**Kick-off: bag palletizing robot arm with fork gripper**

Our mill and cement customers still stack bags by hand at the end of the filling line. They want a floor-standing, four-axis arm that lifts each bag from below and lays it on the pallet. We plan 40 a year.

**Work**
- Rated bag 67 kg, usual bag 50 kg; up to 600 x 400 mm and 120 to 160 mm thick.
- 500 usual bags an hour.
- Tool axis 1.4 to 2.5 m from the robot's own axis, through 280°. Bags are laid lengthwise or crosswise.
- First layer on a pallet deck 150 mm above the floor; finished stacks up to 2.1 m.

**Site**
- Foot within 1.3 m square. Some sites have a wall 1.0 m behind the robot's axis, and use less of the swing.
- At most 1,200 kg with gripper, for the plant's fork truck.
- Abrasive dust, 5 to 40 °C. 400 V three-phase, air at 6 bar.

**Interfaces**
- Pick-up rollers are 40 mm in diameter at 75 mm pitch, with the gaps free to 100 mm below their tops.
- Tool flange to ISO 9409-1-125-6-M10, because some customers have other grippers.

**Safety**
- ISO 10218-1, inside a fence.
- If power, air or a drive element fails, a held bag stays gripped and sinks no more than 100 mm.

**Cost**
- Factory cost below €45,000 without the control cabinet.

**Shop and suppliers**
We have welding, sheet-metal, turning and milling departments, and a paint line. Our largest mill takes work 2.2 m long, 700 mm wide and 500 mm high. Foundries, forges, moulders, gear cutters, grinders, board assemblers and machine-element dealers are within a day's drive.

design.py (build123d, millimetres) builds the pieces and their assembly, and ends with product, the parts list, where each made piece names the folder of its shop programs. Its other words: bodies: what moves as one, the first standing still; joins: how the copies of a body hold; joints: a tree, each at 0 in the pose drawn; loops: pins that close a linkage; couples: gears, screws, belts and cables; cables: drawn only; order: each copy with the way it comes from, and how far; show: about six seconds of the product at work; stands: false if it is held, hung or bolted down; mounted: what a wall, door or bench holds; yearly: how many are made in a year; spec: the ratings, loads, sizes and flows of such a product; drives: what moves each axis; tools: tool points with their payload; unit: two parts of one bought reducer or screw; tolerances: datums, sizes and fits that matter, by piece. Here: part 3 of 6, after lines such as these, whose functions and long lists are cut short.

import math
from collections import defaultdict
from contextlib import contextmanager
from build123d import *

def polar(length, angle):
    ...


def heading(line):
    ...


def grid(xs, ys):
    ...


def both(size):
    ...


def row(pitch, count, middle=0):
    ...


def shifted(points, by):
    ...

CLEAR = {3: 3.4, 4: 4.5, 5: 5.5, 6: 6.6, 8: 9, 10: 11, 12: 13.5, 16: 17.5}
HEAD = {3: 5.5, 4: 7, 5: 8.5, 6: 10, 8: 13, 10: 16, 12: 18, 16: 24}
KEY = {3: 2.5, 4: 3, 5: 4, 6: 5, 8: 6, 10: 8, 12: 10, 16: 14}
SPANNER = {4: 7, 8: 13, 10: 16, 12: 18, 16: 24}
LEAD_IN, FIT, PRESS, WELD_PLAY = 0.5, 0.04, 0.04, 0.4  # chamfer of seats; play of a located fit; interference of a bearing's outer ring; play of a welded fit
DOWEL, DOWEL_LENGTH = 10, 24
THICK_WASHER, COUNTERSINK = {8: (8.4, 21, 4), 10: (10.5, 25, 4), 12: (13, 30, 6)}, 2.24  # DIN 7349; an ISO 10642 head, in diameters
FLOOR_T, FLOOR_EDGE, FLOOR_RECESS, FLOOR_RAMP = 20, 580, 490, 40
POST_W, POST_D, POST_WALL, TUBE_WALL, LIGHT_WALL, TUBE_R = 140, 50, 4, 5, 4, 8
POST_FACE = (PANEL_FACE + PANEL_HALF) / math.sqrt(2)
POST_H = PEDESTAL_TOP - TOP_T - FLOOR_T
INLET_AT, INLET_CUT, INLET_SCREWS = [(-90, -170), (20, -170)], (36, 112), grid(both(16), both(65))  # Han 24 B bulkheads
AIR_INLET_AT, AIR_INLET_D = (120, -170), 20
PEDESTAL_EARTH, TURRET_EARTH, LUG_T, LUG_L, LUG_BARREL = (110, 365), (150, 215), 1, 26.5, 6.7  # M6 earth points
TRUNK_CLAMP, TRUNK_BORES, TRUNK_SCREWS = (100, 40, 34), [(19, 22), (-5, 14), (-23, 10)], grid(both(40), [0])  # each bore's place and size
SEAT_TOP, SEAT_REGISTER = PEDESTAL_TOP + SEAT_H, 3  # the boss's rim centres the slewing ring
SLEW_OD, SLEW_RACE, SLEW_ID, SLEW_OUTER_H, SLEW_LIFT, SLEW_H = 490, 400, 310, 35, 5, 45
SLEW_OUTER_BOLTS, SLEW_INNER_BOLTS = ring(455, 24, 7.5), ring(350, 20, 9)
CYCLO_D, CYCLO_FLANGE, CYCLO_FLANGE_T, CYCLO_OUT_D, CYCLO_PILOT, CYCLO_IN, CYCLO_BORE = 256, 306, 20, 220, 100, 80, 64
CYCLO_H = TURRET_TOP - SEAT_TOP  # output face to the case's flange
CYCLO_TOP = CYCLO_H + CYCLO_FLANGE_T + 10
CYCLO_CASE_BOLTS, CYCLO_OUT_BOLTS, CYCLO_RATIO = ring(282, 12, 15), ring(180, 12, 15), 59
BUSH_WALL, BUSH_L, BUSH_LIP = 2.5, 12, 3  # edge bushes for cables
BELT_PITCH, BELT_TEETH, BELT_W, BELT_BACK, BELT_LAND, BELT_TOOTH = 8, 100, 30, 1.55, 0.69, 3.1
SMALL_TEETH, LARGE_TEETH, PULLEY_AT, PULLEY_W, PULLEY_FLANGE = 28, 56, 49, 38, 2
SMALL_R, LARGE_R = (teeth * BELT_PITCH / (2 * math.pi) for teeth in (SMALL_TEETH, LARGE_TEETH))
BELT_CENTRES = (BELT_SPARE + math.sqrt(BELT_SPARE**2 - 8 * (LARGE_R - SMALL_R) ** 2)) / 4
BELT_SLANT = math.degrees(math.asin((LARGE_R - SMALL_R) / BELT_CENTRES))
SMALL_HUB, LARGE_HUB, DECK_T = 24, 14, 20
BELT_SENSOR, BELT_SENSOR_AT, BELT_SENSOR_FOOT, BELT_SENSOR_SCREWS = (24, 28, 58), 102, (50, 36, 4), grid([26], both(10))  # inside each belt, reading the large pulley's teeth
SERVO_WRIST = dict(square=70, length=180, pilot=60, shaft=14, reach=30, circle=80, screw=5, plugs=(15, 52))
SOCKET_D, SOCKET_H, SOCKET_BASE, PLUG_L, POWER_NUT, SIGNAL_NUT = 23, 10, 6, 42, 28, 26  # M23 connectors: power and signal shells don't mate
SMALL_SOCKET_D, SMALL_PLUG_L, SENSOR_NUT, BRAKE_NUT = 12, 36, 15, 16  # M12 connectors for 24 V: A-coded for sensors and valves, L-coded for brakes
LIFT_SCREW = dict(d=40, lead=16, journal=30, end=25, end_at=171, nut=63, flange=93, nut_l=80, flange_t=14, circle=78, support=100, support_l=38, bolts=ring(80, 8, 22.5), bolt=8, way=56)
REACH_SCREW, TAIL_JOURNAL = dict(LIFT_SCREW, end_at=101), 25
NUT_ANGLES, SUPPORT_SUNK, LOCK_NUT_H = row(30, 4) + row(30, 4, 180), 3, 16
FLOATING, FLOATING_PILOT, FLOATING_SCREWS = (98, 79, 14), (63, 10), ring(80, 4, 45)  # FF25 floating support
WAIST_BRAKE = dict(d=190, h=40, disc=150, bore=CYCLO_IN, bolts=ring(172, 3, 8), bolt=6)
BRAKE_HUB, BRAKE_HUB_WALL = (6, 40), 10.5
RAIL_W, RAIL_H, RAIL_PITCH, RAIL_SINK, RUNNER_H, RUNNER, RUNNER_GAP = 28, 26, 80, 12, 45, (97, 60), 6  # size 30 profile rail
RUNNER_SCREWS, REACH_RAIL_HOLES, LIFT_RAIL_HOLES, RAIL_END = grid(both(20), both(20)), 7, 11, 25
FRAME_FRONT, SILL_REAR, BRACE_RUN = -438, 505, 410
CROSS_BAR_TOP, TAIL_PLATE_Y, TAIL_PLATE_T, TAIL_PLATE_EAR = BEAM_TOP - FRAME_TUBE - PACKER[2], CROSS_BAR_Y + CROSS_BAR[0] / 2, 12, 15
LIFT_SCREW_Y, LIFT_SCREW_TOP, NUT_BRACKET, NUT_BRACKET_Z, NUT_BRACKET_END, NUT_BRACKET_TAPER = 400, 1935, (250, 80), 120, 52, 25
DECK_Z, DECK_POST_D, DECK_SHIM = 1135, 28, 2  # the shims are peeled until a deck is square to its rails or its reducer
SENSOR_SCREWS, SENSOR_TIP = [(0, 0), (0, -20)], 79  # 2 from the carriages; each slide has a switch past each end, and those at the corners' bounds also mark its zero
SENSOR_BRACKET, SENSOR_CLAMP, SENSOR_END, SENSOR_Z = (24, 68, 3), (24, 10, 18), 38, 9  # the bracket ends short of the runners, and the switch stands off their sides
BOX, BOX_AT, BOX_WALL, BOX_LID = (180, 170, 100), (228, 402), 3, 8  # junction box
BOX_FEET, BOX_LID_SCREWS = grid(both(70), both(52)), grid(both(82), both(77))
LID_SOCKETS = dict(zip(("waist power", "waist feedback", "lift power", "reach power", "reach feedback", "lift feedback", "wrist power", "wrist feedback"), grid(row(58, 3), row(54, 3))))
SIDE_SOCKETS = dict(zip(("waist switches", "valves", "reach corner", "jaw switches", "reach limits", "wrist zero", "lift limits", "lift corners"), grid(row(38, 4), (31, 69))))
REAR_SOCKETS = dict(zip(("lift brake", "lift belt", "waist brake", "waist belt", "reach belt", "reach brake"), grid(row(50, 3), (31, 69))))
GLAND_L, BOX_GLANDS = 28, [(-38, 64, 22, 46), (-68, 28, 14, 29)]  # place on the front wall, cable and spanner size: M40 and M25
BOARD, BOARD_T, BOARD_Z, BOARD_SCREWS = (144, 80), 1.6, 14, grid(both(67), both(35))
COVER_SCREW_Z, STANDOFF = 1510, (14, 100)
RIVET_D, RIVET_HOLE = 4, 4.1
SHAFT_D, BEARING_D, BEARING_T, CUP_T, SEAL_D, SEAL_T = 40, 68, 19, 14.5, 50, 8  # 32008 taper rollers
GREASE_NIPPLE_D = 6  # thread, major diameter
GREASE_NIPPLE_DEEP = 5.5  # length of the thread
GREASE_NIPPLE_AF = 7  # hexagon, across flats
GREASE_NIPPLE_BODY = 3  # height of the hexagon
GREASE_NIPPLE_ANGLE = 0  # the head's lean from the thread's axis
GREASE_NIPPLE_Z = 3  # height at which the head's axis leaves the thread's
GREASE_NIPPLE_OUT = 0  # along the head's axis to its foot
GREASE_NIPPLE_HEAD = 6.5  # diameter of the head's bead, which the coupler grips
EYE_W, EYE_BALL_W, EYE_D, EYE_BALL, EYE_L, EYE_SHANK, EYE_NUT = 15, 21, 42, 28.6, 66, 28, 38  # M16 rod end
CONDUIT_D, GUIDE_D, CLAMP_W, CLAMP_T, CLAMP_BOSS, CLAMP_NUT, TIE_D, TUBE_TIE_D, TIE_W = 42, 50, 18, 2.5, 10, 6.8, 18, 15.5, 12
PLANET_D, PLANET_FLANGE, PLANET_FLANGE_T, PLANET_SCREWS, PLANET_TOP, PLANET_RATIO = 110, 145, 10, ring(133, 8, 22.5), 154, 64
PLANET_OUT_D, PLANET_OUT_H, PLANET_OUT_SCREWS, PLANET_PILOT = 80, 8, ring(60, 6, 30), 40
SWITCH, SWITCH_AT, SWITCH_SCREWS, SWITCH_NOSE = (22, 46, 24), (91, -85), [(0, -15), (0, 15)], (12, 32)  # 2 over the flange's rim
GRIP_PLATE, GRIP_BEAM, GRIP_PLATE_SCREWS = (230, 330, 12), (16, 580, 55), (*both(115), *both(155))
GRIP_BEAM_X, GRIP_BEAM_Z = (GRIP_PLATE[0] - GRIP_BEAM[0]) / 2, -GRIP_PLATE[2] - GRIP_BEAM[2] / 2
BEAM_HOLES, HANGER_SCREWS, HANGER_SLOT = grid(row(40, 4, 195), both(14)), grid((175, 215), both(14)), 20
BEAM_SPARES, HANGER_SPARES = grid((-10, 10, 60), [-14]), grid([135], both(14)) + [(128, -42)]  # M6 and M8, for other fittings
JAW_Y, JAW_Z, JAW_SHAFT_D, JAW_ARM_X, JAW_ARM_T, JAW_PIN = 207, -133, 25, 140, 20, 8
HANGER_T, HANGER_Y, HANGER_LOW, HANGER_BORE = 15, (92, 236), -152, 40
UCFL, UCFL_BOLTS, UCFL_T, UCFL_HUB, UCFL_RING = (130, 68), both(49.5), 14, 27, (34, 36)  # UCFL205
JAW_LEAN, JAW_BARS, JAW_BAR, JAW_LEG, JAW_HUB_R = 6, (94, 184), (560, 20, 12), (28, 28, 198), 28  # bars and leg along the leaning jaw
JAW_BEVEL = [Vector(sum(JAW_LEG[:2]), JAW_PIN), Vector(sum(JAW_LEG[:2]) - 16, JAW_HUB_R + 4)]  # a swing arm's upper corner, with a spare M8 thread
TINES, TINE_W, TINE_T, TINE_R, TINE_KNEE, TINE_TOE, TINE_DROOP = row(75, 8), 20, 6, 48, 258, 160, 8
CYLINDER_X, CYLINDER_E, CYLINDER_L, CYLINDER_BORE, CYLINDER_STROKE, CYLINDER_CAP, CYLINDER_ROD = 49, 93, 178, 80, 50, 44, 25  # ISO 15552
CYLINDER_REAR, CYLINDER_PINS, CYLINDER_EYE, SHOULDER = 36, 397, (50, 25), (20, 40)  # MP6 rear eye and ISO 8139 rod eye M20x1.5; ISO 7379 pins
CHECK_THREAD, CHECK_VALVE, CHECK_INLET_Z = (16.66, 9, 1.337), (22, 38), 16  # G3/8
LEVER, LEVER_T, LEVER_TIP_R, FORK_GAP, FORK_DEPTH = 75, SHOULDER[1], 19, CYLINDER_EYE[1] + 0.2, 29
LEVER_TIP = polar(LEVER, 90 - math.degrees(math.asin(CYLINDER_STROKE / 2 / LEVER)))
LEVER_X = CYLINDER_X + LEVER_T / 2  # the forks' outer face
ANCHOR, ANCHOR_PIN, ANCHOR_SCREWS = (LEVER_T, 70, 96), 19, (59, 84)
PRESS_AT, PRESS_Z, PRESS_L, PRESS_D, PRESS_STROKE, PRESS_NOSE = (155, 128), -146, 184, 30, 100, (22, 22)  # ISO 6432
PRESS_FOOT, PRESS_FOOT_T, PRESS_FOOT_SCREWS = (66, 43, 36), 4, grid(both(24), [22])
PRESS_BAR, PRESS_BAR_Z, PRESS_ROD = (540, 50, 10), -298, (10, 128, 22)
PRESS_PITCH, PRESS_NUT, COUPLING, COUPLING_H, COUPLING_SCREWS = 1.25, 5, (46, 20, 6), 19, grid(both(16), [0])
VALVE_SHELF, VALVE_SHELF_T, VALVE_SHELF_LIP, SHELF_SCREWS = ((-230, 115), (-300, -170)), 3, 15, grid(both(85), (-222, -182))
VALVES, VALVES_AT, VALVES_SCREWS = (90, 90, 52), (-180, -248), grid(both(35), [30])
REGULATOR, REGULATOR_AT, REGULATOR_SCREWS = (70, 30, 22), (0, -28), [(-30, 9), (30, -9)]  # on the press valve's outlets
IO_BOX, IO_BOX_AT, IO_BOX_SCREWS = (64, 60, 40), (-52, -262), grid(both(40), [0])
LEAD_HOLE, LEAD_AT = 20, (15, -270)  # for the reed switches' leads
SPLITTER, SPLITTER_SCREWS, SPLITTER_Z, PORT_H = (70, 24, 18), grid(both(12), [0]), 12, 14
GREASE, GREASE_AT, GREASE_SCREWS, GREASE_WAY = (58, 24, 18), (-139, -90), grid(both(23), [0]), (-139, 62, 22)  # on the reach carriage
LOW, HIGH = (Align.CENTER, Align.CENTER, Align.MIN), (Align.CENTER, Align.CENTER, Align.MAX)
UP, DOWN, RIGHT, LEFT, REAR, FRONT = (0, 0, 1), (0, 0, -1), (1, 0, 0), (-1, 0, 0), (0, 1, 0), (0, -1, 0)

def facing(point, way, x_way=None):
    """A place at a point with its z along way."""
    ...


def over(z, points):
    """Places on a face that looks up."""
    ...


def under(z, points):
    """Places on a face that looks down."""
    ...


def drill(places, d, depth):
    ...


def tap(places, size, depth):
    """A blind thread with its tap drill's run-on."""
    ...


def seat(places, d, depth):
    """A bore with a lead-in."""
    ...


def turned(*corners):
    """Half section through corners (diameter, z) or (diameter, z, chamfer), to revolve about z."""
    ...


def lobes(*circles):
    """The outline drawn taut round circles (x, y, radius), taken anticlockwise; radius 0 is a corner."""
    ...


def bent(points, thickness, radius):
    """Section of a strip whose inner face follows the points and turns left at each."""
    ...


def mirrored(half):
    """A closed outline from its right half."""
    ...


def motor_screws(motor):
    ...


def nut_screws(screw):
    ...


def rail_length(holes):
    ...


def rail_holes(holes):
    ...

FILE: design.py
def make_hanger():
    """Slotted to line up the jaw's shaft and set where the tines stop; x and y are the gripper's y and z."""
    inner, outer = HANGER_Y
    top, low = -GRIP_PLATE[2], JAW_Z + UCFL_BOLTS[0] - 16
    with BuildPart() as hanger:
        with BuildSketch() as outline:
            Polygon((inner, top), (inner, HANGER_LOW), (JAW_Y - 40, HANGER_LOW), (JAW_Y - 18, low), (JAW_Y + 18, low), (outer + 4, HANGER_LOW), (outer + 4, top), align=None)
            fillet(outline.vertices(), 7)
            with Locations(*shifted(HANGER_SCREWS, (0, GRIP_BEAM_Z))):
                SlotOverall(HANGER_SLOT + 5, CLEAR[8], mode=Mode.SUBTRACT)
        extrude(amount=HANGER_T)
        drill(over(HANGER_T, [(JAW_Y, JAW_Z)]), HANGER_BORE, HANGER_T)
        drill(over(HANGER_T, shifted(grid([0], UCFL_BOLTS), (JAW_Y, JAW_Z))), 12, HANGER_T)
        drill(over(HANGER_T, shifted(PRESS_FOOT_SCREWS, (PRESS_AT[1], PRESS_Z))), 6, HANGER_T)
        drill(over(HANGER_T, shifted(HANGER_SPARES, (0, GRIP_BEAM_Z))), 8, HANGER_T)
    return hanger.part


def make_jaw_shaft():
    """z is the gripper's x; the cross pins lie along x."""
    half, d = JAW_ARM_X + JAW_ARM_T, JAW_SHAFT_D - FIT
    with BuildPart() as bar:
        revolve(turned((0, -half), (d, -half, 1), (d, half, 1), (0, half)), Axis.Z)
        drill([facing((JAW_SHAFT_D / 2, 0, z), RIGHT) for z in (*both(half - JAW_ARM_T / 2), LEVER_X - LEVER_T / 2)], JAW_PIN, JAW_SHAFT_D)
    return bar.part


JAW_SPARE = facing((JAW_BEVEL[0] + JAW_BEVEL[1] + Vector(0, 0, JAW_ARM_T)) / 2, polar(1, heading(JAW_BEVEL[1] - JAW_BEVEL[0]) - 90))


def make_swing_arm():
    """x points outward and y up the leaning jaw."""
    inner, outer, r = JAW_LEG[0], JAW_LEG[0] + JAW_LEG[1], JAW_HUB_R
    with BuildPart() as arm:
        with BuildSketch() as outline:
            Polygon((-r, r / 2), (-r, -r / 2), (-r / 2, -r), (inner, -r), (inner, -JAW_LEG[2]), (outer, -JAW_LEG[2]), *JAW_BEVEL, (-r / 2, JAW_BEVEL[1].Y), align=None)
            fillet(outline.vertices().sort_by_distance((inner, -r, 0))[0], 12)
        extrude(amount=JAW_ARM_T)
        seat(over(JAW_ARM_T, [(0, 0)]), JAW_SHAFT_D, JAW_ARM_T)
        drill([facing((outer, 0, JAW_ARM_T / 2), RIGHT)], JAW_PIN, outer + r)
        drill([facing((outer, -y, JAW_ARM_T / 2), RIGHT) for y in JAW_BARS], CLEAR[6], JAW_LEG[1])
        tap([JAW_SPARE], 8, 10)
    return arm.part


def make_jaw_lever():
    tip = LEVER_TIP.rotate(Axis.Z, -JAW_LEAN)
    with BuildPart() as lever:
        with BuildSketch():
            add(lobes((0, 0, JAW_HUB_R - 3), (tip.X, tip.Y, LEVER_TIP_R)))
        extrude(amount=LEVER_T)
        seat(over(LEVER_T, [(0, 0)]), JAW_SHAFT_D, LEVER_T)
        drill([facing((LEVER, 0, LEVER_T / 2), RIGHT)], JAW_PIN, 2 * LEVER)
        drill(over(LEVER_T, [(tip.X, tip.Y)]), SHOULDER[0], LEVER_T)
        with Locations((0, tip.Y - FORK_DEPTH, LEVER_T / 2)):
            Box(2 * LEVER, LEVER, FORK_GAP, align=(Align.CENTER, Align.MIN, Align.CENTER), mode=Mode.SUBTRACT)
    return lever.part


def make_tine_bar():
    with BuildPart() as bar:
        Box(*JAW_BAR, align=HIGH)
        drill(over(0, grid(TINES + list(both(JAW_ARM_X + JAW_ARM_T / 2)), [0])), 6, JAW_BAR[2])
    return bar.part


def make_tine():
    """In the swing arm's frame."""
    inner = JAW_LEG[0] - JAW_BAR[2] - TINE_T
    toe = polar(TINE_TOE, 180 + TINE_DROOP - JAW_LEAN)
    knee = Vector(inner, -TINE_KNEE)
    with BuildPart() as tine:
        extrude(bent([knee + toe, knee, (inner, JAW_BAR[1] / 2 - JAW_BARS[0])], TINE_T, TINE_R), TINE_W / 2, both=True)
        fillet(tine.edges().filter_by(lambda e: abs(e.length - TINE_T) < 0.01).sort_by(Axis.X)[:2], TINE_W / 2 - 1)
        drill([facing((inner, -y, 0), LEFT) for y in JAW_BARS], CLEAR[6], TINE_T)
    return tine.part


def make_cylinder_anchor():
    """x runs from the pin along the cylinder, y is up."""
    top = -GRIP_PLATE[2] - JAW_Z - LEVER_TIP.Y
    with BuildPart() as block:
        with Locations((ANCHOR_PIN, top)):
            Box(ANCHOR[2], ANCHOR[1], ANCHOR[0], align=Align.MAX)
        drill(over(0, [(0, 0)]), SHOULDER[0], ANCHOR[0])
        with Locations((-FORK_DEPTH, 0, -ANCHOR[0] / 2)):
            Box(ANCHOR[2], 2 * ANCHOR[1], FORK_GAP, align=(Align.MIN, Align.CENTER, Align.CENTER), mode=Mode.SUBTRACT)
        tap([facing((ANCHOR_PIN - x, top, -ANCHOR[0] / 2), REAR) for x in ANCHOR_SCREWS], 10, 20)
    return block.part


def make_press_foot():
    """x points away from the hanger, y is up; the cylinder stands on y = 0."""
    wide, out, high = PRESS_FOOT
    with BuildPart() as foot:
        extrude(bent([(PRESS_FOOT_T, high), (PRESS_FOOT_T, 0), (out, 0)], PRESS_FOOT_T, PRESS_FOOT_T), wide / 2, both=True)
        drill([facing((PRESS_AT[0] - GRIP_PLATE[0] / 2 - HANGER_T, 0, 0), REAR)], PRESS_NOSE[0] + 0.5, PRESS_FOOT_T)
        drill([facing((PRESS_FOOT_T, y, z), RIGHT) for z, y in PRESS_FOOT_SCREWS], CLEAR[6], PRESS_FOOT_T)
    return foot.part


def make_press_bar():
    with BuildPart() as bar:
        with BuildSketch():
            RectangleRounded(*PRESS_BAR[:2], 10)
        extrude(amount=-PRESS_BAR[2])
        drill(over(0, [p for x in both(PRESS_AT[0]) for p in shifted(COUPLING_SCREWS, (x, 0))]), 5, PRESS_BAR[2])
    return bar.part

def make_valve_shelf():
    (left, right), (front, rear), t = *VALVE_SHELF, VALVE_SHELF_T
    with BuildPart() as shelf:
        extrude(Plane.YZ.offset(left) * bent([(rear, 0), (front, 0), (front, -VALVE_SHELF_LIP)], t, t), right - left, dir=RIGHT)
        drill(over(t, SHELF_SCREWS + shifted(VALVES_SCREWS, VALVES_AT)), CLEAR[5], t)
        drill(over(t, shifted(IO_BOX_SCREWS, IO_BOX_AT)), CLEAR[4], t)
        drill(over(t, [LEAD_AT]), LEAD_HOLE, t)
    return shelf.part


# Standard parts


def hexagon(across, z, height, mode=Mode.ADD):
    with BuildSketch(Plane.XY.offset(z), mode=Mode.PRIVATE) as flats:
        RegularPolygon(across / 2, 6, major_radius=False)
    extrude(flats.sketch, height, dir=UP, mode=mode)


def make_cap_screw(size, length):
    with BuildPart() as screw:
        revolve(turned((0, -length), (size, -length, 0.4), (size, 0), (HEAD[size], 0), (HEAD[size], size, size / 10), (0, size)), Axis.Z)
        hexagon(KEY[size], size / 2, size, Mode.SUBTRACT)
    return screw.part


def make_button_screw(size, length):
    d, h = 1.75 * size + 0.6 * (size < 6), 0.55 * size
    with BuildPart() as screw:
        revolve(turned((0, -length), (size, -length, 0.4), (size, 0), (d, 0), (d, 0.15 * h), (0.8 * d, 0.7 * h), (0.45 * d, h), (0, h)), Axis.Z)
        hexagon(0.6 * size, 0.4 * h, h, Mode.SUBTRACT)
    return screw.part


def make_countersunk_screw(size, length):
    with BuildPart() as screw:
        revolve(turned((0, -length), (size, -length, 0.4), (size, (1 - COUNTERSINK) * size / 2), (COUNTERSINK * size, 0), (0, 0)), Axis.Z)
        hexagon(0.6 * size, -0.4 * size, size, Mode.SUBTRACT)
    return screw.part


def make_hex_bolt(size, length):
    with BuildPart() as bolt:
        Cylinder(size / 2, length, align=HIGH)
        hexagon(SPANNER[size], 0, 0.625 * size)
    return bolt.part


def make_grease_bolt(size, length):
    plain = make_hex_bolt(size, length)
    with BuildPart() as bolt:
        add(plain)
        drill(under(-length, [(0, 0)]), 3, length + size)
        drill(over(0.625 * size, [(0, 0)]), 6, 2)  # the flush nipple's cup
    return bolt.part


def make_grease_nipple_nipple():
    lean = math.radians(GREASE_NIPPLE_ANGLE)
    along = (math.sin(lean), 0, math.cos(lean))
    with BuildPart() as nipple:
        Cylinder(GREASE_NIPPLE_D / 2, GREASE_NIPPLE_DEEP, align=(Align.CENTER, Align.CENTER, Align.MAX))
        chamfer(nipple.edges().group_by(Axis.Z)[0], 0.6)
        with BuildSketch():
            RegularPolygon(GREASE_NIPPLE_AF / 2, 6, major_radius=False, rotation=30)  # a flat faces +x
        extrude(amount=GREASE_NIPPLE_BODY)
        with BuildSketch(Plane(origin=(0, 0, GREASE_NIPPLE_Z), x_dir=(along[2], 0, -along[0]), z_dir=(0, -1, 0))):  # half the head
            f = GREASE_NIPPLE_OUT
            Polygon((0, 0), (3, 0), (3, f), (2.45, f + 1.4), (2.45, f + 2.8), (GREASE_NIPPLE_HEAD / 2, f + 3.8), (GREASE_NIPPLE_HEAD / 2, f + 4.9), (1.6, f + 7.5), (0, f + 7.5), align=None)
        revolve(axis=Axis((0, 0, GREASE_NIPPLE_Z), along))
        with Locations(Plane(origin=(0, 0, GREASE_NIPPLE_Z), x_dir=(along[2], 0, -along[0]), z_dir=along).offset(GREASE_NIPPLE_OUT + 7.5)):
            Cylinder(1, 1, mode=Mode.SUBTRACT)
            with Locations((0, 0, -0.9)):
                Sphere(0.9)  # the ball that closes it
        with Locations((0, 0, -GREASE_NIPPLE_DEEP)):
            Cylinder(1.25, GREASE_NIPPLE_DEEP + GREASE_NIPPLE_Z, align=(Align.CENTER, Align.CENTER, Align.MIN), mode=Mode.SUBTRACT)
    return nipple.part


def make_set_screw(size, length):
    with BuildPart() as screw:
        Cylinder(size / 2, length, align=HIGH)
        hexagon(size / 2, -size / 2, size, Mode.SUBTRACT)
    return screw.part


def make_stud(size, length):
    with BuildPart() as stud:
        Cylinder(size / 2, length, align=HIGH)
    return stud.part


def make_nut(size, across, height):
    with BuildPart() as nut:
        hexagon(across, 0, height)
        drill(over(height, [(0, 0)]), size, height)
    return nut.part


def make_dowel(d, length):
    with BuildPart() as pin:
        revolve(turned((0, 0), (d, 0, 0.8), (d, length, 0.8), (0, length)), Axis.Z)
    return pin.part


def make_spring_pin():  # ISO 8752, as fitted
    with BuildPart() as pin:
        revolve(turned((JAW_PIN - 3, -25), (JAW_PIN, -25, 0.75), (JAW_PIN, 25, 0.75), (JAW_PIN - 3, 25)), Axis.Z)
        Box(1, JAW_PIN, 50, align=(Align.CENTER, Align.MAX, Align.CENTER), mode=Mode.SUBTRACT)
    return pin.part


def make_ring(bore, d, height):
    with BuildPart() as plain:
        revolve(turned((bore, 0), (d, 0), (d, height), (bore, height)), Axis.Z)
    return plain.part


def make_edge_bush(hole, length):
    """Its ribs, drawn smooth, grip the hole"""
    bore, lip = hole - 2 * BUSH_WALL, hole + 2 * BUSH_LIP
    with BuildPart() as bush:
        revolve(turned((bore, -length), (hole, -length, LEAD_IN), (hole, 0), (lip, 0), (lip, BUSH_LIP), (bore, BUSH_LIP, 2)), Axis.Z)
    return bush.part


def make_earth_lug():
    """The wire leaves along +x."""
    with BuildPart() as lug:
        Cylinder(6, LUG_T, align=LOW)
        Box(LUG_L / 2 + 1, 4.8, LUG_T, align=(Align.MIN, Align.CENTER, Align.MIN))
        with Locations(facing((LUG_L, 0, LUG_BARREL / 2), RIGHT)):
            Cylinder(LUG_BARREL / 2, LUG_L / 2, align=HIGH)
        drill(over(LUG_T, [(0, 0)]), 6.4, LUG_T)
    return lug.part


def make_rivet(grip):
    with BuildPart() as rivet:
        revolve(turned((0, -grip - 2.4), (4, -grip - 1.8), (7, -grip), (RIVET_D, -grip), (RIVET_D, 0), (7, 0), (4, 1.8), (0, 2.4)), Axis.Z)
    return rivet.part


def make_shoulder_screw():
    d, length = SHOULDER
    with BuildPart() as screw:
        revolve(turned((0, -22), (16, -22, 1), (16, 0), (d - FIT, 0), (d - FIT, length), (30, length), (30, length + 14, 1), (0, length + 14)), Axis.Z)
        hexagon(10, length + 6, 8, Mode.SUBTRACT)
    return screw.part


def make_standoff():
    with BuildPart() as standoff:
        hexagon(STANDOFF[0], 0, STANDOFF[1])
        Cylinder(4, 12, align=HIGH)
        drill(over(STANDOFF[1], [(0, 0)]), 8, 18)
    return standoff.part


def make_eye_bolt():  # DIN 580 M16
    with BuildPart() as bolt:
        revolve(turned((0, -27), (16, -27, 1), (16, 0), (35, 0), (35, 6), (20, 12), (0, 12)), Axis.Z)
        with Locations(facing((0, 0, 30.5), FRONT)):
            Torus(24.5, 7)
    return bolt.part


def make_buffer(d, height, size, stud):
    with BuildPart() as buffer:
        revolve(turned((0, -stud), (size, -stud), (size, 0), (d, 0), (d, height, 2), (0, height)), Axis.Z)
    return buffer.part


def make_bearing_cup():
    with BuildPart() as cup:
        revolve(turned((56.5, 0), (BEARING_D, 0, 1), (BEARING_D, CUP_T), (63.75, CUP_T)), Axis.Z)
    return cup.part


def make_bearing_cone():
    """With its row of rollers, drawn as one."""
    with BuildPart() as cone:
        revolve(turned((SHAFT_D, 0), (47, 0), (47, 2), (57.42, 2), (63.67, CUP_T), (56, 16), (56, BEARING_T), (SHAFT_D, BEARING_T, 1)), Axis.Z)
    return cone.part


def make_shaft_seal():
    with BuildPart() as seal:
        revolve(turned((SEAL_D, 1), (SEAL_D + 5, 0), (SEAL_D + 5, 5), (BEARING_D - 4, 5), (BEARING_D - 4, 0), (BEARING_D, 0, LEAD_IN), (BEARING_D, SEAL_T), (SEAL_D + 1, SEAL_T), (SEAL_D, 3)), Axis.Z)
    return seal.part


def make_ball_bearing(bore, d, width, outer):
    """One of its two rings."""
    track, back = bore + 0.32 * (d - bore) + 0.4 * outer, d if outer else bore
    with BuildPart() as one:
        revolve(turned((track, 0), (track, width), (back, width, 0.3), (back, 0, 0.3)), Axis.Z)
    return one.part


def make_slewing_outer_ring():
    with BuildPart() as outer:
        revolve(turned((SLEW_RACE + 0.2, 0), (SLEW_OD, 0, 1), (SLEW_OD, SLEW_OUTER_H, 1), (SLEW_RACE + 0.2, SLEW_OUTER_H), (SLEW_RACE + 0.2, 32), (SLEW_RACE + 24.2, 20), (SLEW_RACE + 0.2, 8)), Axis.Z)
        drill(over(SLEW_OUTER_H, SLEW_OUTER_BOLTS), CLEAR[12], SLEW_OUTER_H)
    return outer.part


def make_slewing_inner_ring():
    with BuildPart() as inner:
        revolve(turned((SLEW_ID, SLEW_LIFT, 1), (SLEW_RACE, SLEW_LIFT), (SLEW_RACE, 8), (SLEW_RACE + 24, 20), (SLEW_RACE, 32), (SLEW_RACE, SLEW_H, 1), (SLEW_ID, SLEW_H, 1)), Axis.Z)
        drill(over(SLEW_H, SLEW_INNER_BOLTS), 12, SLEW_H)
    return inner.part


def key_width(d):
    return 6 if d < 22 else 8 if d < 30 else 10 if d < 40 else 12


def key(d, low, high, play=0, mode=Mode.ADD):
    """A parallel key that stands 3 proud of a shaft, toward +x; or its keyway."""
    with Locations((d / 2 - 3, 0, low)):
        Box(6, key_width(d) + play, high - low, align=(Align.MIN, Align.CENTER, Align.MIN), mode=mode)


def make_cycloid_case():
    top = CYCLO_H + CYCLO_FLANGE_T
    with BuildPart() as case:
        revolve(turned((CYCLO_OUT_D + 0.2, 10), (CYCLO_D - FIT, 10, 2), (CYCLO_D - FIT, CYCLO_H), (CYCLO_FLANGE, CYCLO_H), (CYCLO_FLANGE, top, 1), (CYCLO_D, top), (CYCLO_D, CYCLO_TOP, 2),
                       (CYCLO_IN + 0.2, CYCLO_TOP), (CYCLO_IN + 0.2, 120.1), (CYCLO_OUT_D + 0.2, 120.1), (CYCLO_OUT_D + 0.2, 60.1), (CYCLO_OUT_D + 16.2, 60.1), (CYCLO_OUT_D + 16.2, 39.9), (CYCLO_OUT_D + 0.2, 39.9)), Axis.Z)
        drill(over(top, CYCLO_CASE_BOLTS), CLEAR[10], CYCLO_FLANGE_T)
        drill(over(CYCLO_TOP, WAIST_BRAKE["bolts"]), WAIST_BRAKE["bolt"], 14)
    return case.part


def make_cycloid_output():
    with BuildPart() as output:
        revolve(turned((CYCLO_BORE, -8), (CYCLO_PILOT - FIT, -8, 1), (CYCLO_PILOT - FIT, 0), (CYCLO_OUT_D, 0), (CYCLO_OUT_D, 40), (CYCLO_OUT_D + 16, 40), (CYCLO_OUT_D + 16, 60), (CYCLO_OUT_D, 60),
                       (CYCLO_OUT_D, 109.9), (CYCLO_IN + 0.2, 109.9), (CYCLO_IN + 0.2, 20), (CYCLO_BORE, 20)), Axis.Z)
        drill(under(0, CYCLO_OUT_BOLTS), 12, 28)
    return output.part


def make_cycloid_input():
    top = DECK_Z - SEAT_TOP - PULLEY_AT + LARGE_HUB
    with BuildPart() as hollow:
        revolve(turned((CYCLO_BORE, 21), (CYCLO_IN, 21), (CYCLO_IN, 110), (CYCLO_IN + 30, 110), (CYCLO_IN + 30, 120), (CYCLO_IN, 120), (CYCLO_IN, top, 1), (CYCLO_BORE, top, 1)), Axis.Z)
        key(CYCLO_IN, CYCLO_TOP + BRAKE_HUB[0], top)
    return hollow.part


def socket_places(motor):
    return [facing((motor["square"] / 2 + SOCKET_BASE, 0, z - motor["length"]), RIGHT) for z in motor["plugs"]]


def sockets(places, d=SOCKET_D):
    """Receptacles: a base and a threaded spigot."""
    with Locations(*places):
        Box(d + 3, d + 3, SOCKET_BASE + 1, align=HIGH)
        Cylinder(d / 2, SOCKET_H, align=LOW)


def make_servo_case(motor, hole):
    """Stator housing, with the brake and the encoder under its rear cap; the shaft points to +z."""
    square, length, flange = motor["square"], motor["length"], 2 * motor["screw"]
    with BuildPart() as case:
        with BuildSketch():
            RectangleRounded(square, square, square / 16)
        extrude(amount=-flange)
        for top, bottom, size in ((flange, 0.84 * length, square), (0.84 * length, length, square - 2)):
            with BuildSketch(Plane.XY.offset(-top)):
                Rectangle(size, size)
                with GridLocations(square, square, 2, 2):
                    notch = square - motor["circle"] / math.sqrt(2) + 2.6 * motor["screw"]
                    RectangleRounded(notch, notch, motor["screw"], mode=Mode.SUBTRACT)
            extrude(amount=top - bottom)
        Cylinder(motor["pilot"] / 2 - FIT, 3, align=LOW)
        sockets(socket_places(motor))
        drill(over(3, [(0, 0)]), motor["shaft"] + 0.1, 0.9 * length)
        drill(over(-0.15 * length + 0.1, [(0, 0)]), 0.5 * square + 1, 0.45 * length + 0.2)  # the rotor's room
        drill(over(-0.68 * length, [(0, 0)]), 0.6 * square + 1, 0.05 * length)  # the brake disc's
        drill(over(0, motor_screws(motor)), hole, flange)
    return case.part


def make_servo_rotor(motor):
    square, length, d = motor["square"], motor["length"], motor["shaft"]
    with BuildPart() as rotor:
        revolve(turned((0, -0.86 * length), (d, -0.86 * length), (d, -0.72 * length), (0.6 * square, -0.72 * length), (0.6 * square, -0.69 * length), (d, -0.69 * length), (d, -0.6 * length),
                       (0.5 * square, -0.6 * length), (0.5 * square, -0.15 * length), (d, -0.15 * length), (d, motor["reach"], LEAD_IN), (0, motor["reach"])), Axis.Z)
        key(d, 0.4 * motor["reach"], motor["reach"] - 3)
    return rotor.part


def make_plug(nut, d=SOCKET_D, length=PLUG_L):
    with BuildPart() as plug:
        revolve(turned((d, 0), (nut, 0, LEAD_IN), (nut, 14, LEAD_IN), (nut - 4, 14), (nut - 4, length - 9), (nut - 2, length - 9), (nut - 2, length, 1.5), (0, length), (0, SOCKET_H), (d, SOCKET_H)), Axis.Z)
    return plug.part


def pulley_hub(teeth, bore):
    """Diameter of a pulley's hub, and the height of its set screw."""
    return bore + 30, (PULLEY_AT - SMALL_HUB / 2 if teeth == SMALL_TEETH else PULLEY_AT + PULLEY_W + LARGE_HUB / 2)


def make_pulley(teeth, bore):
    tip, (hub, screw_z) = teeth * BELT_PITCH / (2 * math.pi) - BELT_LAND - 0.05, pulley_hub(teeth, bore)
    with BuildPart() as pulley:
        with BuildSketch(Plane.XY.offset(PULLEY_AT)):
            Circle(tip)
            with PolarLocations(tip - 0.6, teeth):
                Circle(2.9, mode=Mode.SUBTRACT)
        extrude(amount=PULLEY_W)
        if teeth == SMALL_TEETH:
            with Locations((0, 0, PULLEY_AT), (0, 0, PULLEY_AT + PULLEY_W - PULLEY_FLANGE)):
                Cylinder(tip + 4, PULLEY_FLANGE, align=LOW)
        with Locations((0, 0, screw_z)):
            Cylinder(hub / 2, SMALL_HUB if teeth == SMALL_TEETH else LARGE_HUB)
        Cylinder(bore / 2, 3 * PULLEY_AT, align=LOW, mode=Mode.SUBTRACT)
        key(bore, 0, 3 * PULLEY_AT, FIT, Mode.SUBTRACT)
        drill([facing((hub / 2, 0, screw_z), RIGHT)], 6, (hub - bore) / 2 - 2)
    return pulley.part


BELT_RUN = BELT_CENTRES * math.cos(math.radians(BELT_SLANT))


def belt_point(s, out):
    """The point s along the belt, clockwise from the top of the large pulley, and out from its pitch line."""
    top, wrap = 90 - BELT_SLANT, SMALL_R * math.radians(180 - 2 * BELT_SLANT)
    s %= BELT_PITCH * BELT_TEETH
    if s < BELT_RUN:
        return polar(LARGE_R + out, top) + polar(s, top - 90)
    if s < BELT_RUN + wrap:
        return Vector(BELT_CENTRES, 0) + polar(SMALL_R + out, top - math.degrees((s - BELT_RUN) / SMALL_R))
    if s < 2 * BELT_RUN + wrap:
        return Vector(BELT_CENTRES, 0) + polar(SMALL_R + out, -top) + polar(s - BELT_RUN - wrap, -top - 90)
    return polar(LARGE_R + out, -top - math.degrees((s - 2 * BELT_RUN - wrap) / LARGE_R))


def make_belt():
    tooth = ((-2.2, 0), (-1.1, BELT_TOOTH - 0.1), (1.1, BELT_TOOTH - 0.1), (2.2, 0))
    with BuildPart() as belt:
        with BuildSketch(Plane.XY.offset(PULLEY_AT + (PULLEY_W - BELT_W) / 2)):
            add(lobes((0, 0, LARGE_R + BELT_BACK), (BELT_CENTRES, 0, SMALL_R + BELT_BACK)))
            Polygon(*[belt_point(k * BELT_PITCH + s, -BELT_LAND - deep) for k in range(BELT_TEETH) for s, deep in tooth][::-1], align=None, mode=Mode.SUBTRACT)
        extrude(amount=BELT_W, dir=UP)
    return belt.part


REACH_THREAD_END, LIFT_THREAD_END, REACH_BRAKE_AT = FRAME_FRONT - TAIL_PLATE_Y + FLOATING[2], DECK_Z - LIFT_SCREW_TOP, FRAME_FRONT - TAIL_PLATE_Y - TAIL_PLATE_T
# Keys on the screws: the shaft's diameter, the key's middle along it, and its length
REACH_KEY, LIFT_KEY = ((screw["end"], (PULLEY_AT + screw["end_at"]) / 2, length) for screw, length in ((REACH_SCREW, 45), (LIFT_SCREW, 110)))
BRAKE_KEY = (TAIL_JOURNAL, REACH_BRAKE_AT - sum(BRAKE_HUB) / 2, 28)


def make_parallel_key(d, middle, length):  # DIN 6885, in its place on the screw
    height = min(7, key_width(d))
    with BuildPart() as bar:
        with BuildSketch(Plane.YZ.offset(d / 2 + 3 - height)):
            with Locations((0, middle)):
                SlotOverall(length, key_width(d), rotation=90)
        extrude(amount=height)
    return bar.part


def make_ball_screw(screw, thread_end, keys, tail_end=None):
    drive_end, shoulder, keyseats = screw["end_at"], SUPPORT_SUNK - screw["support_l"], [make_parallel_key(*sizes) for sizes in keys]
    tail = [(0, tail_end), (TAIL_JOURNAL, tail_end, LEAD_IN), (TAIL_JOURNAL, thread_end)] if tail_end else [(0, thread_end)]
    with BuildPart() as bar:
        revolve(turned(*tail, (screw["d"], thread_end, 1), (screw["d"], shoulder, 0.5), (screw["journal"], shoulder), (screw["journal"], PULLEY_AT),
                       (screw["end"], PULLEY_AT), (screw["end"], drive_end, LEAD_IN), (0, drive_end)), Axis.Z)
        add(keyseats, mode=Mode.SUBTRACT)
    return bar.part


def make_ball_nut(screw):
    with BuildPart() as nut:
        Cylinder(screw["flange"] / 2, screw["flange_t"], align=LOW)
        Box(screw["flange"], 0.77 * screw["flange"], screw["flange_t"], align=LOW, mode=Mode.INTERSECT)
        Cylinder((screw["nut"] - FIT) / 2, screw["nut_l"], align=HIGH)
        drill(over(screw["flange_t"], [(0, 0)]), screw["d"] + 0.2, screw["flange_t"] + screw["nut_l"])
        drill(over(screw["flange_t"], nut_screws(screw)), CLEAR[8], screw["flange_t"])
    return nut.part


def support_track(screw, play):
    """Where a support bearing's rings meet, from its far face to the one in the recess."""
    d, far = screw["journal"] + 12 + 2 * play, SUPPORT_SUNK - screw["support_l"]
    return [(d, far), (d, far + 5 - play), (d + 10, far + 5 - play), (d + 10, SUPPORT_SUNK - 5 + play), (d, SUPPORT_SUNK - 5 + play), (d, SUPPORT_SUNK)]


def make_fixed_support(screw):
    d, length = screw["support"] - FIT, screw["support_l"]
    with BuildPart() as outer:
        revolve(turned((d, SUPPORT_SUNK - length, LEAD_IN), (d, SUPPORT_SUNK, LEAD_IN), *support_track(screw, 0.05)[::-1]), Axis.Z)
        drill(over(SUPPORT_SUNK, screw["bolts"]), CLEAR[screw["bolt"]], length)
    return outer.part


def make_support_rings(screw):
    """The two inner rings with their rows of balls, drawn as one."""
    d = screw["journal"]
    with BuildPart() as rings:
        revolve(turned((d, SUPPORT_SUNK - screw["support_l"]), *support_track(screw, 0), (d, SUPPORT_SUNK)), Axis.Z)
    return rings.part


def make_floating_support():
    (d, square, thick), (pilot, deep) = FLOATING, FLOATING_PILOT
    with BuildPart() as housing:
        revolve(turned((38.1, -thick), (d, -thick, 1), (d, 0), (pilot - FIT, 0), (pilot - FIT, deep, 1), (38.1, deep), (38.1, 6), (46.1, 6), (46.1, -10), (38.1, -10)), Axis.Z)
        Box(square, square, 2 * thick, mode=Mode.INTERSECT)
        drill(over(0, FLOATING_SCREWS), CLEAR[6], thick)
    return housing.part


def make_floating_ring():
    d, low, high = TAIL_JOURNAL, -FLOATING[2], FLOATING_PILOT[1]
    with BuildPart() as inner:
        revolve(turned((d, low), (38, low), (38, -9.5), (46, -9.5), (46, 5.5), (38, 5.5), (38, high), (d, high)), Axis.Z)
    return inner.part


def make_brake_body(brake):
    d, h, room, way = brake["d"], brake["h"], brake["disc"] + 0.5, brake["bore"] + 2 * BRAKE_HUB_WALL + 0.2
    with BuildPart() as body:
        revolve(turned((way, 0), (d, 0, 1), (d, h, 2), (way, h), (way, 24.1), (room, 24.1), (room, 11.9), (way, 11.9)), Axis.Z)
        drill(over(h, brake["bolts"]), CLEAR[brake["bolt"]], h)
    return body.part


def make_brake_disc(brake):
    (low, high), bore, hub = BRAKE_HUB, brake["bore"], brake["bore"] + 2 * BRAKE_HUB_WALL
    with BuildPart() as disc:
        revolve(turned((bore, low), (hub, low), (hub, 12), (brake["disc"], 12), (brake["disc"], 24), (hub, 24), (hub, high), (bore, high, LEAD_IN)), Axis.Z)
        key(bore, 0, brake["h"], FIT, Mode.SUBTRACT)
    return disc.part


def rail_section(play):
    w, waist = RAIL_W / 2 + play, RAIL_W / 2 - 3.75 + play
    with BuildSketch() as section:
        Polygon(*mirrored([(w, 0), (w, 0.45 * RAIL_H), (waist, 0.58 * RAIL_H), (waist, 0.68 * RAIL_H), (w, 0.8 * RAIL_H), (w, RAIL_H + play)]), align=None)
    return Plane.YZ * section.sketch


def make_rail(holes):
    with BuildPart() as rail:
        extrude(rail_section(0), rail_length(holes) / 2, both=True)
        drill(over(RAIL_H, rail_holes(holes)), CLEAR[8], RAIL_H)
        drill(over(RAIL_H, rail_holes(holes)), 14, RAIL_SINK)
    return rail.part


def make_runner():
    with BuildPart() as runner:
        with Locations((0, 0, RUNNER_GAP)):
            Box(RUNNER[0] - 27, RUNNER[1], RUNNER_H - RUNNER_GAP, align=LOW)
            Box(RUNNER[0], RUNNER[1] - 2, RUNNER_H - RUNNER_GAP - 2, align=LOW)  # end caps
        extrude(rail_section(0.1), RUNNER[0], both=True, mode=Mode.SUBTRACT)
        drill(over(RUNNER_H, RUNNER_SCREWS), 8, 10)
    return runner.part


def make_reference_switch():
    with BuildPart() as sensor:
        with Locations((0, SENSOR_END)):
            for block in (SENSOR_BRACKET, SENSOR_CLAMP):
                Box(*block, align=(Align.CENTER, Align.MAX, Align.MIN))
        with Locations(facing((0, SENSOR_TIP, SENSOR_Z), REAR)):
            Cylinder(6, 55, align=HIGH)
        drill(over(3, SENSOR_SCREWS), CLEAR[5], 3)
    return sensor.part


def make_belt_sensor():
    """Its nose ends 1 from the teeth, toward -x."""
    with BuildPart() as sensor:
        Box(*BELT_SENSOR, align=LOW)
        with Locations((-BELT_SENSOR[0] / 2, 0)):
            Box(*BELT_SENSOR_FOOT, align=(Align.MIN, Align.CENTER, Align.MIN))
        with Locations(facing((0, 0, PULLEY_AT + PULLEY_W / 2 - DECK_T), LEFT)):
            Cylinder(6, BELT_SENSOR_AT - LARGE_R + BELT_LAND - 1, align=LOW)
        drill(over(BELT_SENSOR_FOOT[2], BELT_SENSOR_SCREWS), CLEAR[5], BELT_SENSOR_FOOT[2])
    return sensor.part


SIDE_PLACES = [facing((BOX[0] / 2 + SOCKET_BASE, y, z), RIGHT) for y, z in SIDE_SOCKETS.values()]
REAR_PLACES = [facing((x, BOX[1] / 2 + SOCKET_BASE, z), REAR) for x, z in REAR_SOCKETS.values()]
LID_PLACES = over(BOX_LID + SOCKET_BASE, LID_SOCKETS.values())


def make_junction_box():
    with BuildPart() as box:
        Box(*BOX, align=LOW)
        with Locations((0, 0, BOX_WALL)):
            Box(BOX[0] - 2 * BOX_WALL, BOX[1] - 2 * BOX_WALL, BOX[2], align=LOW, mode=Mode.SUBTRACT)
        with Locations(*BOX_LID_SCREWS):
            Box(12, 12, BOX[2], align=LOW)
        with Locations(*BOARD_SCREWS):
            Cylinder(3.5, BOARD_Z, align=LOW)
        sockets(SIDE_PLACES + REAR_PLACES, SMALL_SOCKET_D)
        drill(over(BOX[2], BOX_LID_SCREWS), 4, 12)
        drill(over(BOARD_Z, BOARD_SCREWS), 3, 9)
        drill(over(BOX_WALL, BOX_FEET), CLEAR[5], BOX_WALL)
        for x, z, bore, across in BOX_GLANDS:
            with BuildSketch(Plane.XZ.offset(BOX[1] / 2)):
                with Locations((x, z)):
                    RegularPolygon(across / 2, 6, major_radius=False)
            extrude(amount=GLAND_L)
            drill([facing((x, -BOX[1] / 2 - GLAND_L, z), FRONT)], bore, GLAND_L + BOX_WALL)
    return box.part


def make_junction_lid():
    with BuildPart() as lid:
        Box(*BOX[:2], BOX_LID, align=LOW)
        sockets(LID_PLACES)
        drill(over(BOX_LID, BOX_LID_SCREWS), CLEAR[4], BOX_LID)
    return lid.part


def make_inlet():
    with BuildPart() as inlet:
        Box(43, 142, 4, align=LOW)
        with BuildSketch():
            RectangleRounded(INLET_CUT[0] - 1, INLET_CUT[1] - 1, 3)
        extrude(amount=20, both=True)
        drill(over(20, grid(both(7), row(16, 6))), 4, 12)  # contacts
        drill(over(4, INLET_SCREWS), CLEAR[4], 4)
    return inlet.part


def make_air_inlet():
    with BuildPart() as union:
        revolve(turned((8, -22), (AIR_INLET_D, -22), (AIR_INLET_D, 0), (AIR_INLET_D - 2, 0), (AIR_INLET_D - 2, 22, 1), (8, 22)), Axis.Z)
        hexagon(24, 0, 6)
        drill(over(6, [(0, 0)]), 8, 6)
    return union.part


def make_rod_end_eye():
    """The ball's bore runs along z, the shank along x."""
    with BuildPart() as eye:
        Cylinder(EYE_D / 2, EYE_W)
        fillet(eye.edges().filter_by(GeomType.CIRCLE), 2)
        with Locations(facing((EYE_BALL / 2 + 1, 0, 0), RIGHT)):
            Cylinder(8, EYE_L - EYE_BALL / 2 - 1, align=LOW)
        Sphere(EYE_BALL / 2 + 0.03, mode=Mode.SUBTRACT)
    return eye.part


def make_rod_end_ball():
    with BuildPart() as ball:
        Sphere(EYE_BALL / 2)
        Box(EYE_BALL, EYE_BALL, EYE_BALL_W, mode=Mode.INTERSECT)
        Cylinder(8, EYE_BALL, mode=Mode.SUBTRACT)
    return ball.part


def make_pipe_clamp(bore):
    """Two screwed halves; the tapped boss points along x."""
    r = bore / 2 + CLAMP_T
    with BuildPart() as clamp:
        Cylinder(r, CLAMP_W)
        Box(7, 2 * r + 28, CLAMP_W)
        with Locations(*[facing((0, y, 0), RIGHT) for y in both(r + 7)]):
            Cylinder(5, 15)
        with Locations(facing((0, 0, 0), RIGHT)):
            Cylinder(6.5, r + CLAMP_BOSS, align=LOW)
        Cylinder(bore / 2, CLAMP_W, mode=Mode.SUBTRACT)
        drill([facing((r + CLAMP_BOSS, 0, 0), RIGHT)], 8, CLAMP_BOSS - 0.5)
    return clamp.part


def make_trunk_clamp():
    """Its two ribbed halves are drawn as one"""
    with BuildPart() as clamp:
        Box(*TRUNK_CLAMP, align=LOW)
        for x, d in TRUNK_BORES:
            drill([facing((x, TRUNK_CLAMP[1] / 2, TRUNK_CLAMP[2] / 2), REAR)], d, TRUNK_CLAMP[1])
        drill(over(TRUNK_CLAMP[2], TRUNK_SCREWS), CLEAR[6], TRUNK_CLAMP[2])
    return clamp.part


def make_conduit_fitting():
    """The conduit enters from -z."""
    with BuildPart() as fitting:
        revolve(turned((CONDUIT_D - 4, -CLAMP_W), (CONDUIT_D + 1, -CLAMP_W), (CONDUIT_D + 1, CLAMP_W / 2), (CONDUIT_D + 8, CLAMP_W / 2), (CONDUIT_D + 8, 34, 3), (CONDUIT_D - 4, 34)), Axis.Z)
    return fitting.part


def make_cable_tie(bore):
    with BuildPart() as tie:
        Cylinder(bore / 2 + 1.2, TIE_W)
        with Locations((bore / 2 + 3, 0)):
            Box(6, 6, TIE_W + 2)
        Cylinder(bore / 2, TIE_W + 2, mode=Mode.SUBTRACT)
    return tie.part


def make_planetary_case():
    with BuildPart() as case:
        revolve(turned((PLANET_OUT_D + 0.1, 0), (PLANET_FLANGE, 0, LEAD_IN), (PLANET_FLANGE, PLANET_FLANGE_T), (PLANET_D - FIT, PLANET_FLANGE_T), (PLANET_D - FIT, 75), (PLANET_D - 6, 78), (PLANET_D - 6, PLANET_TOP - 24, 3),
                       (24.1, PLANET_TOP - 24), (24.1, 70.05), (PLANET_OUT_D + 0.1, 70.05), (PLANET_OUT_D + 0.1, 30.05), (PLANET_OUT_D + 12.1, 30.05), (PLANET_OUT_D + 12.1, 14.95), (PLANET_OUT_D + 0.1, 14.95)), Axis.Z)
        with Locations((0, 0, PLANET_TOP)):
            Box(SERVO_WRIST["square"], SERVO_WRIST["square"], 24, align=HIGH)
        drill(over(PLANET_TOP, [(0, 0)]), SERVO_WRIST["pilot"], 4)
        drill(over(PLANET_TOP, [(0, 0)]), 24.1, 25)
        drill(over(PLANET_TOP, motor_screws(SERVO_WRIST)), 5, 12)
        drill(under(0, PLANET_SCREWS), CLEAR[5], PLANET_FLANGE_T)
    return case.part


def make_planetary_output():
    with BuildPart() as output:
        revolve(turned((0, 6 - PLANET_OUT_H), (PLANET_PILOT, 6 - PLANET_OUT_H), (PLANET_PILOT, -PLANET_OUT_H, LEAD_IN), (PLANET_OUT_D, -PLANET_OUT_H, LEAD_IN), (PLANET_OUT_D, 15), (PLANET_OUT_D + 12, 15),
                       (PLANET_OUT_D + 12, 30), (PLANET_OUT_D, 30), (PLANET_OUT_D, 59.95), (0, 59.95)), Axis.Z)
        drill(under(-PLANET_OUT_H, PLANET_OUT_SCREWS), 8, 14)
    return output.part


def make_planetary_input():
    with BuildPart() as sun:
        revolve(turned((0, 60), (40, 60), (40, 70), (24, 70), (24, PLANET_TOP - 6), (0, PLANET_TOP - 6)), Axis.Z)
        drill(over(PLANET_TOP, [(0, 0)]), SERVO_WRIST["shaft"], SERVO_WRIST["reach"] + 0.1)
        key(SERVO_WRIST["shaft"], PLANET_TOP - SERVO_WRIST["reach"], PLANET_TOP, FIT, Mode.SUBTRACT)
    return sun.part


def make_block_unit(size, screws, hole, ports, port_d=14, port_h=PORT_H):
    """A valve, switch or manifold that stands on z = 0, with its screw holes and its push-in ports or nose."""
    with BuildPart() as unit:
        Box(*size, align=LOW)
        chamfer(unit.edges().filter_by(Axis.Z), 2)
        with Locations(*ports):
            Cylinder(port_d / 2, port_h, align=LOW)
        drill(over(size[2], screws), hole, size[2])
    return unit.part


REGULATOR_PORTS = over(REGULATOR[2], grid((-20, 0), [-4])) + [facing((REGULATOR[0] / 2, 3, REGULATOR[2] / 2), RIGHT)]  # the press cylinders' pair, and the knob
VALVE_PORTS = [facing((VALVES[0] / 2, -30, z), RIGHT) for z in (24, 42)]  # silencer and supply
VALVE_PORTS += [facing((-20, -VALVES[1] / 2, 26), FRONT)] + [facing((x, VALVES[1] / 2, z), REAR) for z in (42, 22) for x in (14, 34)]  # the coils' socket, and a pair for each jaw
# A manifold has two galleries: one joins its even ports, the other its odd ones. The end manifold lacks the last two, which take the feed.
SPLITTER_PORTS = [facing((x, SPLITTER[1] / 2, SPLITTER[2] / 2), REAR) for x in (-27, -11, 11, 27)] + [facing((side * SPLITTER[0] / 2, 0, SPLITTER[2] / 2), (side, 0, 0)) for side in both(1)]
SPLITTER_PORTS += [facing((x, -SPLITTER[1] / 2, SPLITTER[2] / 2), FRONT) for x in both(27)]
GREASE_PORTS = [facing((x, GREASE[1] / 2, GREASE[2] / 2), REAR) for x in row(12, 3)] + over(GREASE[2], grid(row(12, 3), [0]))  # three lines, and their nipples


def make_block_switch():
    return make_block_unit(SWITCH, SWITCH_SCREWS, CLEAR[4], over(SWITCH[2], [(0, 0)]), *SWITCH_NOSE)


def make_valve_island():
    body = make_block_unit(VALVES, VALVES_SCREWS, 5, VALVE_PORTS)
    with BuildPart() as island:
        add(body)
        drill(over(VALVES[2], shifted(REGULATOR_SCREWS, REGULATOR_AT)), 4, 10)
    return island.part


def make_io_box():
    with BuildPart() as box:
        Box(*IO_BOX, align=LOW)
        fillet(box.edges().filter_by(Axis.Z), 4)
        Box(IO_BOX[0] + 28, IO_BOX[1] / 2, 3, align=LOW)
        drill(over(3, IO_BOX_SCREWS), CLEAR[4], 3)
    return box.part

def make_flange_bearing_housing():
    with BuildPart() as housing:
        for x in UCFL_BOLTS:
            extrude(lobes((0, 0, UCFL[1] / 2), (x, 0, UCFL[0] / 2 - UCFL_BOLTS[1])), UCFL_T)
        Cylinder(UCFL[1] / 2 - 2, UCFL_HUB, align=LOW)
        drill(over(UCFL_HUB, [(0, 0)]), UCFL_RING[0] + 0.1, UCFL_HUB)
        drill(over(20.05, [(0, 0)]), UCFL_RING[0] + 10.1, 8.1)
        drill(over(UCFL_T, grid(UCFL_BOLTS, [0])), 16, UCFL_T)
    return housing.part


UCFL_GRUBS = [Rot(0, 0, turn) * facing(((JAW_SHAFT_D - FIT) / 2 + 6, 0, UCFL_RING[1] - 4.5), RIGHT) for turn in (120, 240)]


def make_flange_bearing_ring():
    d, top = UCFL_RING
    with BuildPart() as inner:
        revolve(turned((JAW_SHAFT_D, 2), (d, 2), (d, 12), (d + 10, 12), (d + 10, 20), (d, 20), (d, top, LEAD_IN), (JAW_SHAFT_D, top)), Axis.Z)
        drill(UCFL_GRUBS, 6, 6.5)
    return inner.part


def cylinder_eye(z):
    with Locations(facing((0, 0, z), RIGHT)):
        Cylinder(CYLINDER_EYE[0] / 2, CYLINDER_EYE[1])
        Cylinder(SHOULDER[0] / 2, CYLINDER_EYE[1], mode=Mode.SUBTRACT)


CYLINDER_PORTS = [facing((0, CYLINDER_E / 2, CYLINDER_REAR + z), REAR) for z in (CYLINDER_CAP / 2, CYLINDER_L - CYLINDER_CAP / 2)]


def make_jaw_cylinder():
    """The rear eye is the origin, the rod points to +z."""
    front, flange, collar = CYLINDER_REAR + CYLINDER_L, 14, 34
    with BuildPart() as barrel:
        for low, length, size in ((CYLINDER_REAR - flange, CYLINDER_CAP + flange, CYLINDER_E), (CYLINDER_REAR, CYLINDER_L, CYLINDER_E - 3), (front - CYLINDER_CAP, CYLINDER_CAP, CYLINDER_E)):
            with BuildSketch(Plane.XY.offset(low)):
                RectangleRounded(size, size, 10)
            extrude(amount=length)
        with Locations((0, 0, front)):
            Cylinder(22.5, collar, align=LOW)
        with Locations(CYLINDER_PORTS[1]):  # a tee, whose branch pilots the check valve
            Cylinder(7, PORT_H, align=LOW)
        drill(CYLINDER_PORTS[:1], CHECK_THREAD[0], CHECK_THREAD[1] + 3)
        cylinder_eye(0)
        drill(over(front - CYLINDER_CAP, [(0, 0)]), CYLINDER_BORE, CYLINDER_L - 2 * CYLINDER_CAP)
        drill(over(front + collar, [(0, 0)]), CYLINDER_ROD + 0.1, collar + CYLINDER_CAP)
    return barrel.part


def make_jaw_piston():
    top, low, eye = CYLINDER_REAR + CYLINDER_L - CYLINDER_CAP, CYLINDER_REAR + CYLINDER_CAP + CYLINDER_STROKE, CYLINDER_PINS
    with BuildPart() as rod:
        revolve(turned((0, low), (CYLINDER_BORE - 0.1, low), (CYLINDER_BORE - 0.1, top), (CYLINDER_ROD, top), (CYLINDER_ROD, eye - 77), (34, eye - 77), (34, eye - 67), (27.5, eye - 65), (27.5, eye - 36),
                       (18, eye - 26), (18, eye - 15), (0, eye - 15)), Axis.Z)
        hexagon(30, eye - 87, 10)
        cylinder_eye(eye)
    return rod.part


CHECK_INLET = facing((CHECK_VALVE[0] / 2 - 3, 0, CHECK_INLET_Z), RIGHT)


def make_check_valve():
    """Screwed into a cylinder's cap; the air enters at its side, and the pilot line at its end."""
    (thread, deep, _), (d, high) = CHECK_THREAD, CHECK_VALVE
    with BuildPart() as valve:
        revolve(turned((0, -deep), (thread, -deep, 1), (thread, 0), (d, 0), (d, high - 12), (9, high - 12), (9, high), (0, high)), Axis.Z)
        hexagon(19, high - 12, 6)
        with Locations(CHECK_INLET):
            Cylinder(7, PORT_H, align=LOW)
    return valve.part


def make_rod_coupling():
    with BuildPart() as coupling:
        with BuildSketch():
            RectangleRounded(*COUPLING[:2], 4)
        extrude(amount=COUPLING[2])
        hexagon(SPANNER[10], 0, COUPLING_H)
        drill(over(COUPLING_H, [(0, 0)]), PRESS_ROD[0], COUPLING_H)
        drill(over(COUPLING[2], COUPLING_SCREWS), CLEAR[5], COUPLING[2])
    return coupling.part


PRESS_CAP, PRESS_PISTON = 20, 24
PRESS_PORTS = [facing((PRESS_D / 2 - 1, 0, z), RIGHT) for z in (-PRESS_CAP / 2, PRESS_CAP / 2 - PRESS_L)]


def make_press_cylinder():
    nose, (bore, rod) = PRESS_NOSE, (25, PRESS_ROD[0] + 0.1)
    low = -PRESS_CAP - PRESS_PISTON - PRESS_STROKE
    with BuildPart() as barrel:
        revolve(turned((0, -PRESS_L), (PRESS_D, -PRESS_L, 1), (PRESS_D, PRESS_CAP - PRESS_L), (PRESS_D - 2, PRESS_CAP - PRESS_L), (PRESS_D - 2, -PRESS_CAP), (PRESS_D, -PRESS_CAP), (PRESS_D, 0),
                       (nose[0], 0), (nose[0], nose[1], 1), (rod, nose[1]), (rod, -PRESS_CAP), (bore, -PRESS_CAP), (bore, low), (0, low)), Axis.Z)
        with Locations(*PRESS_PORTS):
            Cylinder(6, PORT_H, align=LOW)
    return barrel.part


def make_press_rod():
    d, shoulder, thread = PRESS_ROD
    with BuildPart() as rod:
        revolve(turned((0, -PRESS_CAP - PRESS_PISTON), (24.9, -PRESS_CAP - PRESS_PISTON), (24.9, -PRESS_CAP), (d, -PRESS_CAP), (d, shoulder + thread, 0.8), (0, shoulder + thread)), Axis.Z)
    return rod.part


# Where each copy stands, the body that it moves with, and the order of assembly.
# Every screw and nut of turret, arm and gripper is set with medium threadlocker, but for the covers' and the earth's.

places, bodies, joins, order = defaultdict(list), defaultdict(list), [], []
open_groups = [order]
ORIGIN = Location()


def copy(body, piece, place):
    places[piece].append(place)
    bodies[body].append(name := f"{piece}-{len(places[piece])}")
    return name


def step(names, way=None, travel=0, **how):
    open_groups[-1].append({"put": names, **({"from": [round(v, 5) for v in way], "travel": travel} if way and "path" not in how else {}), **how})
    return names


def put(body, piece, place, way=None, travel=0, **how):
    return step([copy(body, piece, place)], way, travel, **how)[0]


def put_unit(parts, way=None, travel=0, **how):
    """The parts (body, piece, place) of one bought unit, together."""
    return step([copy(*part) for part in parts], way, travel, **how)


def axis_of(place):
    return tuple(place.z_axis.direction)


def put_along(body, piece, spots, travel, **how):
    """Copies that each come in along their own z."""
    ways = defaultdict(list)
    for spot in spots:
        ways[tuple(round(v, 5) + 0.0 for v in axis_of(spot))].append(copy(body, piece, spot))
    return [name for way, names in ways.items() for name in step(names, way, travel, **how)]


def screws(body, size, length, spots, on=ORIGIN, kind="Cap screw", **how):
    return put_along(body, f"{kind} M{size}x{length}", [on * spot for spot in spots], length + 2, **how)


def dowels(body, spots, tight_in, on=ORIGIN, travel=40):
    join(put_along(body, f"Dowel {DOWEL}x{DOWEL_LENGTH}", [on * spot * Pos(0, 0, -DOWEL_LENGTH / 2) for spot in spots], travel), tight_in, "press")


def put_earth(body, place):
    """A cable lug under a screw of its own, on bare metal; gives the place where its wire leaves."""
    put(body, "Earth lug", place, axis_of(place), 10)
    screws(body, 6, 12, over(LUG_T, [(0, 0)]), place)
    return place * facing((LUG_L, 0, LUG_BARREL / 2), RIGHT)


def join(these, those, kind):
    these, those = ([names] if isinstance(names, str) else names for names in (these, those))
    joins.extend([a, b, kind] for a in these for b in those)


@contextmanager
def group(name, way=None, travel=0, **how):
    """What is built aside first, and then put in as one."""
    open_groups.append([])
    yield
    steps = open_groups.pop()
    open_groups[-1].append({"group": name, "steps": steps})
    step(["@" + name], way, travel, **how)


def beside(x, point, angle=0, out=1):
    """A place in the arm's plane at x, with its own x at that angle and its z across the robot."""
    way = polar(1, angle)
    return facing((x, point.X, point.Y), (out, 0, 0), (0, way.X, way.Y))


def toward(angle):
    way = polar(1, angle)
    return (0, way.X, way.Y)


def along(x, point, angle, distance):
    """A place on a line in the arm's plane, with its z along the line."""
    at = point + polar(distance, angle)
    return facing((x, at.X, at.Y), toward(angle), RIGHT)


SIDES = (1, -1)
FLIP = Rot(180, 0, 0)

# 1. Pedestal: one weldment (MAG)
floor_plate = put("base", "Floor plate", ORIGIN)
posts = [put("base", "Pedestal post", Rot(0, 0, turn) * Pos(0, POST_D / 2 - POST_FACE, FLOOR_T + POST_H / 2), UP, 60) for turn in range(45, 360, 90)]
join(posts, floor_plate, "weld")
